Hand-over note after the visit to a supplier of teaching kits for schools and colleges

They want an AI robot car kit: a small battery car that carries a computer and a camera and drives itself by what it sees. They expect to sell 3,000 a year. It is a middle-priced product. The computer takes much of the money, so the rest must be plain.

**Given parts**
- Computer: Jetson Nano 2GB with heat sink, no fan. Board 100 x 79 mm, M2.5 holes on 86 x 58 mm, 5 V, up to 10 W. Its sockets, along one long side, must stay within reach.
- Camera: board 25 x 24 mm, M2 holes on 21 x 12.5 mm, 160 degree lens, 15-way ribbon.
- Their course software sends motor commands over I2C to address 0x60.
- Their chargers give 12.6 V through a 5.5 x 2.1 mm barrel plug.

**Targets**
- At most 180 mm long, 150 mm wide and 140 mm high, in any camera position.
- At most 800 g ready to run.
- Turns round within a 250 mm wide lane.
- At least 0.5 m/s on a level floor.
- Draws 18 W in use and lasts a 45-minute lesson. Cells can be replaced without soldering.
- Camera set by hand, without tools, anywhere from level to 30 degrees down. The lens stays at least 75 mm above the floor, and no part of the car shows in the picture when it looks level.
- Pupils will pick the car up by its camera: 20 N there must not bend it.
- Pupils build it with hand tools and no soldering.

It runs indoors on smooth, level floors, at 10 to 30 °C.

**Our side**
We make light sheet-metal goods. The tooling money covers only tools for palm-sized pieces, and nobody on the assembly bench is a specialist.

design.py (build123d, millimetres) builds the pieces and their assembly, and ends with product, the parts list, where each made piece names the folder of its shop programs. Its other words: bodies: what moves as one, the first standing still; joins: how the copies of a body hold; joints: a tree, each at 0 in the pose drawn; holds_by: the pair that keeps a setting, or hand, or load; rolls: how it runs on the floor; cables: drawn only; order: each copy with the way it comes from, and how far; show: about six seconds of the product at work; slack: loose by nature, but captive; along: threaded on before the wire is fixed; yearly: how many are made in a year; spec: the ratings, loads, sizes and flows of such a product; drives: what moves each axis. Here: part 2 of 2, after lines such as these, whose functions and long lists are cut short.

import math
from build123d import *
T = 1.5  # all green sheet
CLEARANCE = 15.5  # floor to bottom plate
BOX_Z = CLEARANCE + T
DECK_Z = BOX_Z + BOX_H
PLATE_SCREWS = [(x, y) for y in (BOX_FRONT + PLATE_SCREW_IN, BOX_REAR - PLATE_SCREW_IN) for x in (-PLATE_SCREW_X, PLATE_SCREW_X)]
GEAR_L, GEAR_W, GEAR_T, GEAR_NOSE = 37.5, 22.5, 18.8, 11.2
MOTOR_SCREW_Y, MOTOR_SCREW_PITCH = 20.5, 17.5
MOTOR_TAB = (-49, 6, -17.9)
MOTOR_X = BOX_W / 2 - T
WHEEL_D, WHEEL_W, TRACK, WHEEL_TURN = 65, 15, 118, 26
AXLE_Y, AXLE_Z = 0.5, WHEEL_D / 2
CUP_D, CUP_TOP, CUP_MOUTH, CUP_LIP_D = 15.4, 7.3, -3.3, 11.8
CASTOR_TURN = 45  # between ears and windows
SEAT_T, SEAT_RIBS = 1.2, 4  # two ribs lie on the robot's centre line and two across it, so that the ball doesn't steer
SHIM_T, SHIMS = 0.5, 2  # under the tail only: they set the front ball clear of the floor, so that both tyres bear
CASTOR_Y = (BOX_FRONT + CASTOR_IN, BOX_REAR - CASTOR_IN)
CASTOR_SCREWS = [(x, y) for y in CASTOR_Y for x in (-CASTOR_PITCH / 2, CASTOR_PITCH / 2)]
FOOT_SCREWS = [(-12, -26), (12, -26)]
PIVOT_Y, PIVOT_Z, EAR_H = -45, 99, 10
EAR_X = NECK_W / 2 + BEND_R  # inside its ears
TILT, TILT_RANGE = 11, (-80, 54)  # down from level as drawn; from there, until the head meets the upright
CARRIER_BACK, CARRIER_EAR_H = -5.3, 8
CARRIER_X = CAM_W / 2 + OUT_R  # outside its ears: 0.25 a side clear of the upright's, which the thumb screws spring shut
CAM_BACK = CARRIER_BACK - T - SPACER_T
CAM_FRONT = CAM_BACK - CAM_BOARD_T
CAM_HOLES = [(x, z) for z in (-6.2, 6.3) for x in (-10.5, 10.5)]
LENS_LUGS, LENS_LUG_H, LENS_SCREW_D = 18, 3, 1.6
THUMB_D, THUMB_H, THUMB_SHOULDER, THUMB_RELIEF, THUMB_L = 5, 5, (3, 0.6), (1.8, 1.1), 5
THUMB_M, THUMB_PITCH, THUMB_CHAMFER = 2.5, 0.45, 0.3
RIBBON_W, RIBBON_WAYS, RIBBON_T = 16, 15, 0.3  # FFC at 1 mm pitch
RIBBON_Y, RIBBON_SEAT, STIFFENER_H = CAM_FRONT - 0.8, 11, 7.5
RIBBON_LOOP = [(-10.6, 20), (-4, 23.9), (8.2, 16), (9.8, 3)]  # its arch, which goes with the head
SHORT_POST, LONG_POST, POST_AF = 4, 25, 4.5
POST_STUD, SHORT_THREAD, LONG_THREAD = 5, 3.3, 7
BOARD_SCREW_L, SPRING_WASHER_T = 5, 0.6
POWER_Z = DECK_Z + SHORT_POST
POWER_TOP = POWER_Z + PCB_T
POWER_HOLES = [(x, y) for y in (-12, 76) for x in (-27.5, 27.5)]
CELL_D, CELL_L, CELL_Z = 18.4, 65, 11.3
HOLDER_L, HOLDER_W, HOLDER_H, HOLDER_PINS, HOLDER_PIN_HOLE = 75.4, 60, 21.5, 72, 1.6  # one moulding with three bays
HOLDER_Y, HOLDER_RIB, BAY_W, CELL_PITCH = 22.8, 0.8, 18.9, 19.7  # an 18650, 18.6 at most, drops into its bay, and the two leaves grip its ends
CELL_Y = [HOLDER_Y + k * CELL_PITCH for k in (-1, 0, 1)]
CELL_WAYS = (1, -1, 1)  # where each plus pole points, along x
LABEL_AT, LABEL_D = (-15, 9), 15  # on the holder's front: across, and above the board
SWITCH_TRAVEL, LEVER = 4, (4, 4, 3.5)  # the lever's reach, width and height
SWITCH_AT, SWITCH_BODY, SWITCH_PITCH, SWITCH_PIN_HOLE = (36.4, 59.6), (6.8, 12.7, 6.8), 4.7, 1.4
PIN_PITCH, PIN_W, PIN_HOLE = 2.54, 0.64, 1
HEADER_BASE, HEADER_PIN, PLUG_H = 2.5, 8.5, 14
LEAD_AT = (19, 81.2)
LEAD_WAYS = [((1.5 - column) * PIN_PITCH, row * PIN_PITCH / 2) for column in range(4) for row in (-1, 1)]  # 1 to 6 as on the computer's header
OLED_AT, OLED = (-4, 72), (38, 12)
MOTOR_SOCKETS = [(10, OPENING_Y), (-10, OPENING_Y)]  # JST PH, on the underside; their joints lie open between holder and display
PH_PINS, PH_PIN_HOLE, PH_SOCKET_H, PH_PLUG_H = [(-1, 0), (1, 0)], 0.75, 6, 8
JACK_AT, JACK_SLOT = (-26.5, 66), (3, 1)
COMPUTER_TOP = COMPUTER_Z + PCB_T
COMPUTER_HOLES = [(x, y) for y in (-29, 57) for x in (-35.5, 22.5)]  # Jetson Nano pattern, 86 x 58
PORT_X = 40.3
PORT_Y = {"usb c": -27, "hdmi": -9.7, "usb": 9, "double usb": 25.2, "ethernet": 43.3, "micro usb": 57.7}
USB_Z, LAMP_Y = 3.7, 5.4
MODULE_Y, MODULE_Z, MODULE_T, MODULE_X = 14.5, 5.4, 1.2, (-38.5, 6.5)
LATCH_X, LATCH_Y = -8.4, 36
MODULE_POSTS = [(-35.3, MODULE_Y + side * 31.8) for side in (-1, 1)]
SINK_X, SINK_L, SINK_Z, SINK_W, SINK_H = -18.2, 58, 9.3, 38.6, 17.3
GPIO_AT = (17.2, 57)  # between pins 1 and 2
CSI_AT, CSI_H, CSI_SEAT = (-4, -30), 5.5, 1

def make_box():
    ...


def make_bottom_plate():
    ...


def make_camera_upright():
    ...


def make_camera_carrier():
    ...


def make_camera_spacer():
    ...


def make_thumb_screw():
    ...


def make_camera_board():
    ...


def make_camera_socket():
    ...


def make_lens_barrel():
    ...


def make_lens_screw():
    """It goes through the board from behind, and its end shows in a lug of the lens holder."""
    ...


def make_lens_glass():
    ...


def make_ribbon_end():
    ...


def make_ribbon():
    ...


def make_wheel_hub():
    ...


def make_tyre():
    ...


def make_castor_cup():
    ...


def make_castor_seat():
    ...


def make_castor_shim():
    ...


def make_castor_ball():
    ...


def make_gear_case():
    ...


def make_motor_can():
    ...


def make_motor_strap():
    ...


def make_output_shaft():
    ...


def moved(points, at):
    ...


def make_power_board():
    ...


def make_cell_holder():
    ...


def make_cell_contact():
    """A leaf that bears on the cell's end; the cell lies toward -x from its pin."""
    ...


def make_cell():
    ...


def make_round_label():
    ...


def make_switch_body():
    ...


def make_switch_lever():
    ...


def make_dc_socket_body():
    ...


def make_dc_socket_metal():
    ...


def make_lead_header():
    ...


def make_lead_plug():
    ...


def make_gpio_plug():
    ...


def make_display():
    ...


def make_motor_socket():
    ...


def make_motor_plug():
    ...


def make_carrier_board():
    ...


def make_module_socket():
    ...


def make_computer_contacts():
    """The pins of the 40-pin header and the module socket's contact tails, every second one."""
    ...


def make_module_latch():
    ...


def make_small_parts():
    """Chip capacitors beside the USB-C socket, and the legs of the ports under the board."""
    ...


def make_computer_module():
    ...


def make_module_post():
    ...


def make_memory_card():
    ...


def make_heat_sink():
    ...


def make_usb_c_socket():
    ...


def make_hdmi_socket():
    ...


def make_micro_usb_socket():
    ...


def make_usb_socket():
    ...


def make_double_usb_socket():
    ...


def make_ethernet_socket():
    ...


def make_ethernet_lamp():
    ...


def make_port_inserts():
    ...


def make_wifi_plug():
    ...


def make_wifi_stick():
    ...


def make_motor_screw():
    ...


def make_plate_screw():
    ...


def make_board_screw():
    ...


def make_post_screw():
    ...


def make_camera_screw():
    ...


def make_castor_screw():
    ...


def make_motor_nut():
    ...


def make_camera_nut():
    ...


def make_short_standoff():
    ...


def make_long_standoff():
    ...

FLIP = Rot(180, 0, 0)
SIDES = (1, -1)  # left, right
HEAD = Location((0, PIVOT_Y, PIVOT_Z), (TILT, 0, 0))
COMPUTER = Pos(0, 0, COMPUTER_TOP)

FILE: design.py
JACK = Location((*JACK_AT, POWER_TOP), (0, 0, -90))
BALL_Z = CLEARANCE - SEAT_T - CUP_TOP
CASTORS = [Location((0, y, BALL_Z - drop), (0, 0, -CASTOR_TURN)) for y, drop in zip(CASTOR_Y, (0, SHIMS * SHIM_T))]
GPIO_PLUG = (GPIO_AT[0] - PIN_PITCH, GPIO_AT[1])


def on_axle(side, x):
    """On the wheels' axis, x from the middle, with z outboard."""
    return Plane((side * x, AXLE_Y, AXLE_Z), x_dir=(0, -1, 0), z_dir=(side, 0, 0)).location


def on_wheel(side, x):
    return on_axle(side, x) * Rot(0, 0, side * WHEEL_TURN)


def motor_bolts(z):
    return [on_axle(side, MOTOR_X) * Pos(-MOTOR_SCREW_Y, k * MOTOR_SCREW_PITCH / 2, z) for side in SIDES for k in (-1, 1)]


def at_port(name, z=0):
    return Pos(PORT_X, PORT_Y[name], COMPUTER_TOP + z)


if __name__ == "__main__":
    hub, tyre, cup, seat, ball = make_wheel_hub(), make_tyre(), make_castor_cup(), make_castor_seat(), make_castor_ball()
    case, can, strap, shaft = make_gear_case(), make_motor_can(), make_motor_strap(), make_output_shaft()
    contact, cell, ribbon_end = make_cell_contact(), make_cell(), make_ribbon_end()
    motor_socket, motor_plug, module_post = make_motor_socket(), make_motor_plug(), make_module_post()
    motor_screw, plate_screw, post_screw, board_screw = make_motor_screw(), make_plate_screw(), make_post_screw(), make_board_screw()
    shim, camera_screw, castor_screw, thumb_screw = make_castor_shim(), make_camera_screw(), make_castor_screw(), make_thumb_screw()
    motor_nut, camera_nut, lens_screw = make_motor_nut(), make_camera_nut(), make_lens_screw()
    short_standoff, long_standoff, module_latch, ethernet_lamp = make_short_standoff(), make_long_standoff(), make_module_latch(), make_ethernet_lamp()
    assembly = Compound(children=[
        Pos(0, 0, BOX_Z) * make_box(),  # Box-1
        Pos(0, 0, CLEARANCE) * make_bottom_plate(),  # Bottom plate-1
        *[Pos(x, y, CLEARANCE) * FLIP * plate_screw for x, y in PLATE_SCREWS],  # Plate screw
        *[on_axle(side, MOTOR_X) * case for side in SIDES],  # Gear case
        *[on_axle(side, MOTOR_X) * can for side in SIDES],  # Motor can
        *[on_axle(side, MOTOR_X) * strap for side in SIDES],  # Motor strap
        *[on_wheel(side, MOTOR_X) * shaft for side in SIDES],  # Output shaft
        *[place * motor_screw for place in motor_bolts(T)],  # Motor screw
        *[place * FLIP * motor_nut for place in motor_bolts(-GEAR_T)],  # Motor nut
        *[on_wheel(side, TRACK / 2) * hub for side in SIDES],  # Wheel hub
        *[on_wheel(side, TRACK / 2) * tyre for side in SIDES],  # Tyre
        *[place * cup for place in CASTORS],  # Castor cup
        *[place * seat for place in CASTORS],  # Castor seat
        *[place * ball for place in CASTORS],  # Castor ball
        *[CASTORS[1] * Pos(0, 0, CUP_TOP + SEAT_T + k * SHIM_T) * shim for k in range(SHIMS)],  # Castor shim
        *[Pos(x, y, BOX_Z) * castor_screw for x, y in CASTOR_SCREWS],  # Castor screw
        Pos(0, 0, DECK_Z) * make_camera_upright(),  # Camera upright-1
        *[Pos(x, y, DECK_Z + T) * post_screw for x, y in FOOT_SCREWS],  # Post screw
        HEAD * make_camera_carrier(),  # Camera carrier-1
        HEAD * make_camera_spacer(),  # Camera spacer-1
        HEAD * make_camera_board(),  # Camera board-1
        HEAD * make_camera_socket(),  # Camera socket-1
        HEAD * make_lens_barrel(),  # Lens barrel-1
        HEAD * make_lens_glass(),  # Lens glass-1
        *[HEAD * Location((side * LENS_LUGS / 2, CAM_BACK, 0), (-90, 0, 0)) * lens_screw for side in SIDES],  # Lens screw
        *[HEAD * Location((x, CAM_FRONT, z), (90, 0, 0)) * camera_screw for x, z in CAM_HOLES],  # Camera screw
        *[HEAD * Location((x, CARRIER_BACK, z), (-90, 0, 0)) * camera_nut for x, z in CAM_HOLES],  # Camera nut
        *[HEAD * Location((side * (EAR_X + T), 0, 0), (0, side * 90, 0)) * thumb_screw for side in SIDES],  # Thumb screw
        HEAD * Pos(0, RIBBON_Y, RIBBON_SEAT) * ribbon_end,  # Ribbon end-1
        COMPUTER * Pos(*CSI_AT, CSI_SEAT) * ribbon_end,  # Ribbon end-2
        HEAD * make_ribbon(),  # Ribbon-1
        *[Pos(x, y, DECK_Z) * short_standoff for x, y in POWER_HOLES],  # Short standoff
        Pos(0, 0, POWER_Z) * make_power_board(),  # Power board-1
        *[Pos(x, y, POWER_TOP) * board_screw for x, y in POWER_HOLES],  # Board screw
        Pos(0, HOLDER_Y, POWER_TOP) * make_cell_holder(),  # Cell holder-1
        *[Location((side * HOLDER_PINS / 2, y, POWER_TOP), (0, 0, 90 - 90 * side)) * contact for y in CELL_Y for side in SIDES],  # Cell contact
        *[Location((-way * CELL_L / 2, y, POWER_TOP + CELL_Z), (0, way * 90, 0)) * cell for y, way in zip(CELL_Y, CELL_WAYS)],  # Cell
        Location((LABEL_AT[0], HOLDER_Y - HOLDER_W / 2, POWER_TOP + LABEL_AT[1]), (90, 0, 0)) * make_round_label(),  # Round label-1
        Pos(*SWITCH_AT, POWER_TOP) * make_switch_body(),  # Switch body-1
        Pos(*SWITCH_AT, POWER_TOP) * make_switch_lever(),  # Switch lever-1
        JACK * make_dc_socket_body(),  # Charging socket-1
        JACK * make_dc_socket_metal(),  # Charging contacts-1
        Pos(*OLED_AT, POWER_TOP) * make_display(),  # Display-1
        Pos(*LEAD_AT, POWER_TOP) * make_lead_header(),  # Lead header-1
        Pos(*LEAD_AT, POWER_TOP + HEADER_BASE) * make_lead_plug(),  # Lead plug-1
        *[Pos(x, y, POWER_Z) * FLIP * motor_socket for x, y in MOTOR_SOCKETS],  # Motor socket
        *[Pos(x, y, POWER_Z) * FLIP * motor_plug for x, y in MOTOR_SOCKETS],  # Motor plug
        *[Pos(x, y, POWER_TOP) * long_standoff for x, y in COMPUTER_HOLES],  # Long standoff
        *[Pos(x, y, POWER_Z) * FLIP * post_screw for x, y in COMPUTER_HOLES],  # Post screw
        COMPUTER * make_carrier_board(),  # Carrier board-1
        COMPUTER * make_module_socket(),  # Module socket-1
        COMPUTER * make_computer_contacts(),  # Computer contacts-1
        *[COMPUTER * Pos(LATCH_X, MODULE_Y + side * LATCH_Y) * module_latch for side in SIDES],  # Module latch
        COMPUTER * make_small_parts(),  # Small parts-1
        COMPUTER * make_computer_module(),  # Computer module-1
        *[COMPUTER * Pos(x, y) * module_post for x, y in MODULE_POSTS],  # Module post
        COMPUTER * Pos(SINK_X, MODULE_Y, SINK_Z) * make_heat_sink(),  # Heat sink-1
        at_port("usb c") * make_usb_c_socket(),  # USB-C socket-1
        at_port("hdmi") * make_hdmi_socket(),  # HDMI socket-1
        at_port("usb") * make_usb_socket(),  # USB socket-1
        at_port("double usb") * make_double_usb_socket(),  # Double USB socket-1
        at_port("ethernet") * make_ethernet_socket(),  # Ethernet socket-1
        *[at_port("ethernet") * Pos(0, side * LAMP_Y) * ethernet_lamp for side in SIDES],  # Ethernet lamp
        at_port("micro usb") * make_micro_usb_socket(),  # Micro USB socket-1
        COMPUTER * Pos(PORT_X, 0) * make_port_inserts(),  # Port inserts-1
        COMPUTER * make_memory_card(),  # Memory card-1
        at_port("usb", USB_Z) * make_wifi_plug(),  # WiFi plug-1
        at_port("usb", USB_Z) * make_wifi_stick(),  # WiFi stick-1
        COMPUTER * Pos(*GPIO_PLUG, HEADER_BASE) * make_gpio_plug(),  # GPIO plug-1
        *[COMPUTER * Pos(x, y) * post_screw for x, y in COMPUTER_HOLES],  # Post screw
    ])


# The product

def copies(name, count):
    return [f"{name}-{k + 1}" for k in range(count)]


def each(names, way, travel):
    return [{"put": names, "from": way, "travel": travel}]


def point(place, *at):
    return [round(v, 2) for v in (place * Pos(*at)).position]


def bought(name, material, finish, grams, **more):
    return {"bought": name, "material": material, "finish": finish, "grams": grams, **more}


def thread(male, d, pitch, start, end):
    return {"male": male, "d": d, "pitch": pitch, "from": start, "to": end}


def ribbon_way(x):
    """One way of the camera ribbon, from its arch down behind the upright to the computer."""
    return {"d": 0.8, "finish": "white plastic", "through": [
        ["camera", point(HEAD, x, *RIBBON_LOOP[-1]), [-v for v in HEAD_UP]],
        ["chassis", [x + CSI_AT[0], CSI_AT[1], COMPUTER_TOP + CSI_SEAT + STIFFENER_H], BELOW]]}


def lead_wire(k, row, colour):
    """Wire k of the six-wire lead, from the computer's header to the power board: 5 V, 3.3 V, 5 V, data, clock, ground."""
    start = [GPIO_AT[0] - k // 2 * PIN_PITCH, GPIO_AT[1] + row * PIN_PITCH / 2, COMPUTER_TOP + HEADER_BASE + PLUG_H - 2]
    x, y = moved(LEAD_WAYS, LEAD_AT)[k // 2 * 2 + (row < 0)]
    return {"d": 1.5, "finish": colour + " plastic", "through": [
        ["chassis", start, [0, 0.1, 1]],
        ["chassis", [20.5 - k * 1.4, 72.5, 115], [0, 1, 0]],
        ["chassis", [25.5 - k * 1.8, LEAD_AT[1] + 6, 99], [0, 0, -1]],
        ["chassis", [x, y, POWER_TOP + HEADER_BASE + PLUG_H - 2], [0, -0.1, -1]]]}


def motor_wire(side, pole, colour):
    x, y, z = MOTOR_TAB
    socket_x, socket_y = MOTOR_SOCKETS[SIDES.index(side)]
    return {"d": 1.2, "finish": colour + " plastic", "through": [
        ["chassis", point(on_axle(side, MOTOR_X), x, side * pole * y, z), [-side, 0, 0]],
        ["chassis", [side * (17 - pole), 55, AXLE_Z - pole * 4], [-side, 1, 0.3]],
        ["chassis", [socket_x - side * pole, socket_y, POWER_Z - PH_PLUG_H], [0, 0, 1]]]}


GREEN = "#74b83c anodised aluminium"
SHEET = "aluminium 5052-H32"
GEARMOTOR = "TT gear motor 1:48, 3-6 V, 240 rpm, shaft on one side"
JETSON = "Jetson Nano 2GB developer kit, computer with heat sink, 5 V 10 W"
CAMERA = "IMX219-160 camera module, 8 MP, 160 degrees"
HOLDER = "cell holder 3 x 18650, for boards, 77 x 60 x 21.5, six leaf contacts with pins, 5 A"
SWITCH = "slide switch SPDT, right angle, 12.7 x 6.8, 4 mm travel, 30 V 3 A"
SOCKET = "DC barrel socket 5.5 x 2.1, for boards, 24 V 2.5 A"
RIBBON = "flat flexible camera cable, 15 ways at 1 mm, 75 long"
WIFI = "USB WiFi adapter, 2.4 and 5.8 GHz"
COMPUTER_PARTS = ["Carrier board-1", "Module socket-1", "Computer contacts-1", "Computer module-1", *copies("Module post", 2), "Heat sink-1",
                  "USB-C socket-1", "HDMI socket-1", "USB socket-1", "Double USB socket-1", "Ethernet socket-1", "Micro USB socket-1", "Port inserts-1",
                  *copies("Module latch", 2), *copies("Ethernet lamp", 2), "Small parts-1"]
CAMERA_PARTS = ["Camera board-1", "Camera socket-1", "Lens barrel-1", "Lens glass-1", *copies("Lens screw", 2)]
X, Y, Z = [1, 0, 0], [0, 1, 0], [0, 0, 1]
BELOW = [0, 0, -1]
AHEAD = [0, -math.cos(math.radians(TILT)), -math.sin(math.radians(TILT))]
BEHIND = [-v for v in AHEAD]
HEAD_UP = [0, AHEAD[2], -AHEAD[1]]

product = {
    "name": "AI robot car",
    "yearly": 3000,
    "pieces": {
        "Box": {"folder": "box", "material": SHEET, "finish": GREEN},
        "Bottom plate": {"folder": "bottom_plate", "material": SHEET, "finish": GREEN},
        "Camera upright": {"folder": "camera_upright", "material": SHEET, "finish": GREEN},
        "Camera carrier": {"folder": "camera_carrier", "material": SHEET, "finish": GREEN,
                           "threads": [thread(False, THUMB_M, THUMB_PITCH, [side * CARRIER_X, 0, 0], [side * (CARRIER_X - T), 0, 0]) for side in SIDES]},
        "Camera spacer": {"folder": "camera_spacer", "material": "acrylic", "finish": "clear"},
        "Thumb screw": {"folder": "thumb_screw", "material": "brass C360", "finish": "nickel",
                        "threads": [thread(True, THUMB_M, THUMB_PITCH, [0, 0, -THUMB_SHOULDER[1] - THUMB_RELIEF[1]], [0, 0, -THUMB_L])]},
        "Wheel hub": {"folder": "wheel_hub", "material": "ABS", "finish": "white plastic"},
        "Tyre": {"folder": "tyre", "material": "rubber NR", "finish": "black rubber"},
        "Castor cup": {"folder": "castor_cup", "material": "acetal (POM)", "finish": "white plastic"},
        "Castor seat": {"folder": "castor_seat", "material": "acetal (POM)", "finish": "white plastic"},
        "Castor shim": {"folder": "castor_shim", "material": "PET", "finish": "white plastic"},
        "Power board": {"folder": "power_board", "material": "FR4", "finish": "#1c1c1c plastic"},
        "Castor ball": {"bought": "BALL 12"},
        "Gear case": bought(GEARMOTOR, "abs", "yellow plastic", 11),
        "Motor can": bought(GEARMOTOR, "zinc steel", "zinc steel", 17),
        "Motor strap": bought(GEARMOTOR, "pc", "clear", 0.4, flexible=True),
        "Output shaft": bought(GEARMOTOR, "nylon", "white plastic", 0.8),
        "Camera board": bought(CAMERA, "FR4", "#1c1c1c plastic", 2.2),
        "Camera socket": bought(CAMERA, "nylon", "#e6dfcf plastic", 0.3),
        "Lens barrel": bought(CAMERA, "abs", "black plastic", 5),
        "Lens glass": bought(CAMERA, "glass", "#2b2f3d plastic", 0.2),
        "Lens screw": bought(CAMERA, "steel", "nickel", 0.05),
        "Ribbon": bought(RIBBON, "copper in polyester tape", "white plastic", 0.4, flexible=True),
        "Ribbon end": bought(RIBBON, "PET", "#1276dc plastic", 0.05),
        "Cell holder": bought(HOLDER, "nylon", "black plastic", 21),
        "Cell contact": bought(HOLDER, "spring steel", "nickel", 0.2, flexible=True),
        "Cell": {"bought": "CELL 18650", "finish": "#6e4a54 plastic", "grams": 45},
        "Round label": bought("round self-adhesive label 15", "PET", "#8d8d90 plastic", 0.02),
        "Switch body": bought(SWITCH, "zinc steel", "nickel", 1.6),
        "Switch lever": bought(SWITCH, "pom", "black plastic", 0.2),
        "Charging socket": bought(SOCKET, "pbt", "black plastic", 1.23),
        "Charging contacts": bought(SOCKET, "brass, nickel-plated", "nickel", 0.42),
        "Display": bought("OLED display module 0.91 inch, 128 x 32, I2C, 3.3 V", "glass", "#10141f plastic", 2.5),
        "Lead header": bought("pin strip 2x4 for boards, 2.54 mm pitch, keyed by leaving out pin 7, 3 A a pin", "pbt", "black plastic", 0.5),
        "Lead plug": bought("crimp plug 2x4, 2.54 mm pitch, keyed by a stopper in way 7, 3 A a way", "nylon", "black plastic", 1.1),
        "GPIO plug": bought("crimp plug 2x3, 2.54 mm pitch, 3 A a way", "nylon", "black plastic", 0.9),
        "Motor socket": bought("JST PH socket, 2 ways, 2 A", "nylon", "white plastic", 0.2),
        "Motor plug": bought("JST PH plug, 2 ways, 2 A", "nylon", "white plastic", 0.2),
        "Carrier board": bought(JETSON, "FR4", "#1c1c1c plastic", 39),
        "Module socket": bought(JETSON, "nylon", "#26292e plastic", 5),
        "Computer contacts": bought(JETSON, "brass", "brass", 1.2),
        "Computer module": bought(JETSON, "FR4", "#1c1c1c plastic", 17),
        "Module latch": bought(JETSON, "steel", "nickel", 0.3),
        "Small parts": bought(JETSON, "steel", "nickel", 0.2),
        "Ethernet lamp": bought(JETSON, "pc", "#8f9a3c plastic", 0.004),
        "Module post": bought(JETSON, "steel", "nickel", 0.6),
        "Heat sink": bought(JETSON, "aluminium 6063-T6", "#1b1b1d paint", 48),
        "USB-C socket": bought(JETSON, "steel", "nickel", 0.7),
        "HDMI socket": bought(JETSON, "steel", "nickel", 2),
        "USB socket": bought(JETSON, "steel", "nickel", 2),
        "Double USB socket": bought(JETSON, "steel", "nickel", 5),
        "Ethernet socket": bought(JETSON, "steel", "nickel", 6),
        "Micro USB socket": bought(JETSON, "steel", "nickel", 0.3),
        "Port inserts": bought(JETSON, "nylon", "black plastic", 1.5),
        "Memory card": bought("microSD card 64 GB", "abs", "black plastic", 0.3),
        "WiFi plug": bought(WIFI, "steel", "nickel", 1.2),
        "WiFi stick": bought(WIFI, "abs", "black plastic", 1),
        "Short standoff": bought("male-female hexagon standoff M2.5 x 4 + 5, 4.5 across flats, brass", "brass", "brass", 0.65, threads=[
            thread(True, 2.5, 0.45, [0, 0, 0], [0, 0, -POST_STUD]), thread(False, 2.5, 0.45, [0, 0, SHORT_POST], [0, 0, SHORT_POST - SHORT_THREAD])]),
        "Long standoff": bought("hexagon standoff M2.5 x 25, female-female, 4.5 across flats, brass", "brass", "brass", 3.1, threads=[
            thread(False, 2.5, 0.45, [0, 0, 0], [0, 0, LONG_THREAD]), thread(False, 2.5, 0.45, [0, 0, LONG_POST], [0, 0, LONG_POST - LONG_THREAD])]),
        "Post screw": bought("wafer head screw M2.5 x 6", "steel", "nickel", 0.3, threads=[thread(True, 2.5, 0.45, [0, 0, 0], [0, 0, -6])]),
        "Camera screw": bought("nylon pan head screw M2 x 8", "nylon", "black plastic", 0.05, threads=[thread(True, 2, 0.4, [0, 0, 0], [0, 0, -8])]),
        "Camera nut": bought("nylon nut M2", "nylon", "black plastic", 0.02, threads=[thread(False, 2, 0.4, [0, 0, 0], [0, 0, 1.6])]),
        "Motor screw": {"bought": "ISO7045 M3x25"},
        "Plate screw": {"bought": "ISO7045 M3x6"},
        "Board screw": bought("pan head screw M2.5 x 5 with captive spring washer", "steel", "nickel", 0.45, threads=[
            thread(True, 2.5, 0.45, [0, 0, 0], [0, 0, SPRING_WASHER_T - BOARD_SCREW_L])]),
        "Castor screw": {"bought": "TAPPING 2.2x9.5"},
        "Motor nut": {"bought": "ISO10511 M3"},
    },
    "bodies": {
        "chassis": ["Box-1"],
        "left wheel": ["Output shaft-1", "Wheel hub-1", "Tyre-1"],
        "right wheel": ["Output shaft-2", "Wheel hub-2", "Tyre-2"],
        "front ball": ["Castor ball-1"],
        "rear ball": ["Castor ball-2"],
        "camera": ["Camera carrier-1", "Camera spacer-1", *CAMERA_PARTS, *copies("Camera screw", 4), *copies("Camera nut", 4),
                   *copies("Thumb screw", 2), "Ribbon end-1", "Ribbon-1"],
        "switch": ["Switch lever-1"],
    },
    "joins": [
        *[[f"Wheel hub-{k}", f"Output shaft-{k}", "press"] for k in (1, 2)],  # on the bore's crush ribs
        *[[f"Tyre-{k}", f"Wheel hub-{k}", "snap"] for k in (1, 2)],  # the bead goes over the lip and stays stretched in the well, where it grips
        *[[part, "Power board-1", "solder"] for part in
          (*copies("Cell contact", 6), *copies("Motor socket", 2), "Switch body-1", "Charging socket-1", "Display-1", "Lead header-1")],
        *[[cell, "Cell holder-1", "clamp"] for cell in copies("Cell", 3)],  # between the holder's sprung leaves
        *[[f"Motor plug-{k}", f"Motor socket-{k}", "press"] for k in (1, 2)],
        ["Lead plug-1", "Lead header-1", "press"], ["GPIO plug-1", "Computer contacts-1", "press"],
        ["WiFi plug-1", "USB socket-1", "press"], ["Memory card-1", "Computer module-1", "press"],
        ["Ribbon end-1", "Camera socket-1", "press"], ["Ribbon end-2", "Carrier board-1", "press"],
        ["Round label-1", "Cell holder-1", "glue"],
    ],
    "joints": [
        {"name": "left wheel", "type": "hinge", "on": "chassis", "moves": "left wheel", "at": [MOTOR_X, AXLE_Y, AXLE_Z], "axis": X},
        {"name": "right wheel", "type": "hinge", "on": "chassis", "moves": "right wheel", "at": [-MOTOR_X, AXLE_Y, AXLE_Z], "axis": X},
        {"name": "front ball", "type": "ball", "on": "chassis", "moves": "front ball", "at": point(CASTORS[0], 0, 0, 0), "axis": Z, "slack": True},
        {"name": "rear ball", "type": "ball", "on": "chassis", "moves": "rear ball", "at": point(CASTORS[1], 0, 0, 0), "axis": Z, "slack": True},
        {"name": "camera tilt", "type": "hinge", "on": "chassis", "moves": "camera", "at": [0, PIVOT_Y, PIVOT_Z], "axis": X, "range": TILT_RANGE,
         "holds_by": ["Thumb screw-1", "Camera upright-1"]},  # both thumb screws clamp their ears, and are slackened to tilt
        {"name": "main switch", "type": "slide", "on": "chassis", "moves": "switch", "at": [*SWITCH_AT, POWER_TOP + 4], "axis": Y, "range": [-SWITCH_TRAVEL, 0]},
    ],
    "drives": [{"joint": f"{side} wheel", "by": [f"Gear case-{k}", f"Output shaft-{k}"], "rated": 0.02, "peak": 0.08, "speed": 1440, "brake": False}
               for k, side in ((1, "left"), (2, "right"))],
    "rolls": {"along": [0, -1, 0], "wheels": [["left wheel", "Tyre-1"], ["right wheel", "Tyre-2"]]},
    # Pack, 9 to 12.6 V, 1.6 A running and 4 A at most: three cells in series, each behind a 5 A fuse at its plus pin, with a diode that blows this fuse
    # if that cell is reversed. The S-8254A protection trips at 5 A. Holder and copper bear 5 A, the MOSFETs 12 A; the main switch only works a MOSFET's gate.
    # Charging, 12.6 V, 1 A from the charger: through the barrel socket, a 2 A fuse and the protection, with the switch on or off.
    # 5.07 V, 3 A: a TPS5430 on the power board; two wires of the six-wire lead feed the computer, which feeds WiFi stick and camera; the current returns by
    # the black wire and the four long standoffs. The lead stays on the computer's open header, and is parted at its keyed plug on the power board.
    # 6 V, 3 A: a second TPS5430 feeds the two bridges of a DRV8411, each good for 4 A peak, which hold a stalled or reversing motor to 1.3 A; a suppressor diode
    # takes the energy of braking at under 8.1 V. Each motor has a two-wire lead to its 2 A PH socket.
    # 3.3 V, 30 mA: from the computer through the lead, for the PCA9685 (0x60) that commands the bridges, the OLED and the ADS1115 monitor, all on I2C.
    # Camera: 15-way ribbon to the computer's CSI socket. The kit's fan is not fitted. No encoders, brakes or stop button: the main switch cuts the drives.
    "cables": [
        *[ribbon_way(k - (RIBBON_WAYS - 1) / 2) for k in range(RIBBON_WAYS)],  # the ribbon's flexing length, way by way
        *[lead_wire(k, *wire) for k, wire in enumerate(((-1, "red"), (1, "yellow"), (-1, "red"), (1, "green"), (1, "blue"), (-1, "black")))],
        *[motor_wire(side, pole, colour) for side in SIDES for pole, colour in ((1, "red"), (-1, "black"))],
    ],
    "order": [
        {"put": ["Box-1"]},
        *[step for k, side in enumerate(SIDES, 1) for step in (
            {"put": [f"{part}-{k}" for part in ("Gear case", "Motor can", "Motor strap", "Output shaft")], "path": [[-side * 12, 0, 0], [0, 0, -40]]},
            *each(copies("Motor screw", 2 * k)[-2:], [side, 0, 0], 30),
            *each(copies("Motor nut", 2 * k)[-2:], [-side, 0, 0], 8))],
        *each(["Camera upright-1"], Z, 10),
        *each(copies("Post screw", 2), Z, 10),
        *each(copies("Short standoff", 4), Z, 10),
        {"group": "power", "steps": [
            {"put": ["Power board-1"]},
            *each(copies("Motor socket", 2), BELOW, 10),  # first, while the iron has the whole top
            *each(["Cell holder-1", *copies("Cell contact", 6)], Z, 30),
            *each(["Switch body-1", "Switch lever-1"], Z, 30),
            *each(["Charging socket-1", "Charging contacts-1"], Z, 30),
            *each(["Display-1", "Lead header-1"], Z, 30),
            *each(copies("Long standoff", 4), Z, 30),
            *each(copies("Post screw", 6)[2:], BELOW, 10),
            {"put": ["Round label-1"], "path": [[0, -1, 0], [0, 0, 30]]}]},
        *each(["@power"], Z, 70),
        *each(copies("Board screw", 4), Z, 30),
        *each(copies("Motor plug", 2), BELOW, 45),
        *each(copies("Cell", 3), Z, 30),
        {"group": "floor", "steps": [
            {"put": ["Bottom plate-1"]},
            *[{"put": [shim], "from": BELOW, "travel": 10} for shim in reversed(copies("Castor shim", SHIMS))],
            *each(copies("Castor seat", 2), BELOW, 10),
            *each(copies("Castor ball", 2), BELOW, 15),
            *each(copies("Castor cup", 2), BELOW, 20),
            *each(copies("Castor screw", 4), Z, 15)]},
        *each(["@floor"], BELOW, 20),
        *each(copies("Plate screw", 4), BELOW, 10),
        *each(COMPUTER_PARTS, Z, 40),
        *each(copies("Post screw", 10)[6:], Z, 30),
        *each(["Memory card-1"], [-1, 0, 0], 20),
        {"group": "head", "steps": [
            {"put": ["Camera carrier-1"]},
            *each(["Camera spacer-1"], AHEAD, 10),
            *each(CAMERA_PARTS, AHEAD, 10),
            *each(copies("Camera screw", 4), AHEAD, 25),
            *each(copies("Camera nut", 4), BEHIND, 12)]},
        *each(["@head"], AHEAD, 20),
        *each(["Thumb screw-1"], X, 10),
        *each(["Thumb screw-2"], [-1, 0, 0], 10),
        *[step for k, side in enumerate(SIDES, 1) for step in (
            {"group": f"wheel {k}", "steps": [{"put": [f"Wheel hub-{k}"]}, *each([f"Tyre-{k}"], [side, 0, 0], 20)]},
            *each([f"@wheel {k}"], [side, 0, 0], 15))],
        *each(["Ribbon end-2"], Z, 30),
        *each(["Ribbon end-1", "Ribbon-1"], HEAD_UP, 25),
        *each(["Lead plug-1", "GPIO plug-1"], Z, 15),
        *each(["WiFi plug-1", "WiFi stick-1"], X, 15),
    ],
    "show": [
        {"move": {"camera tilt": 25}, "seconds": 0.8},
        {"move": {"roll": 250}, "seconds": 1.9},
        {"move": {"camera tilt": -TILT}, "seconds": 0.8},
        {"move": {"roll": 0}, "seconds": 1.9},
        {"move": {"camera tilt": 0}, "seconds": 0.6},
    ],
    "spec": {"grams": 660, "volts": 12.6, "watts": 18},  # the mass ready to run is an estimate
}
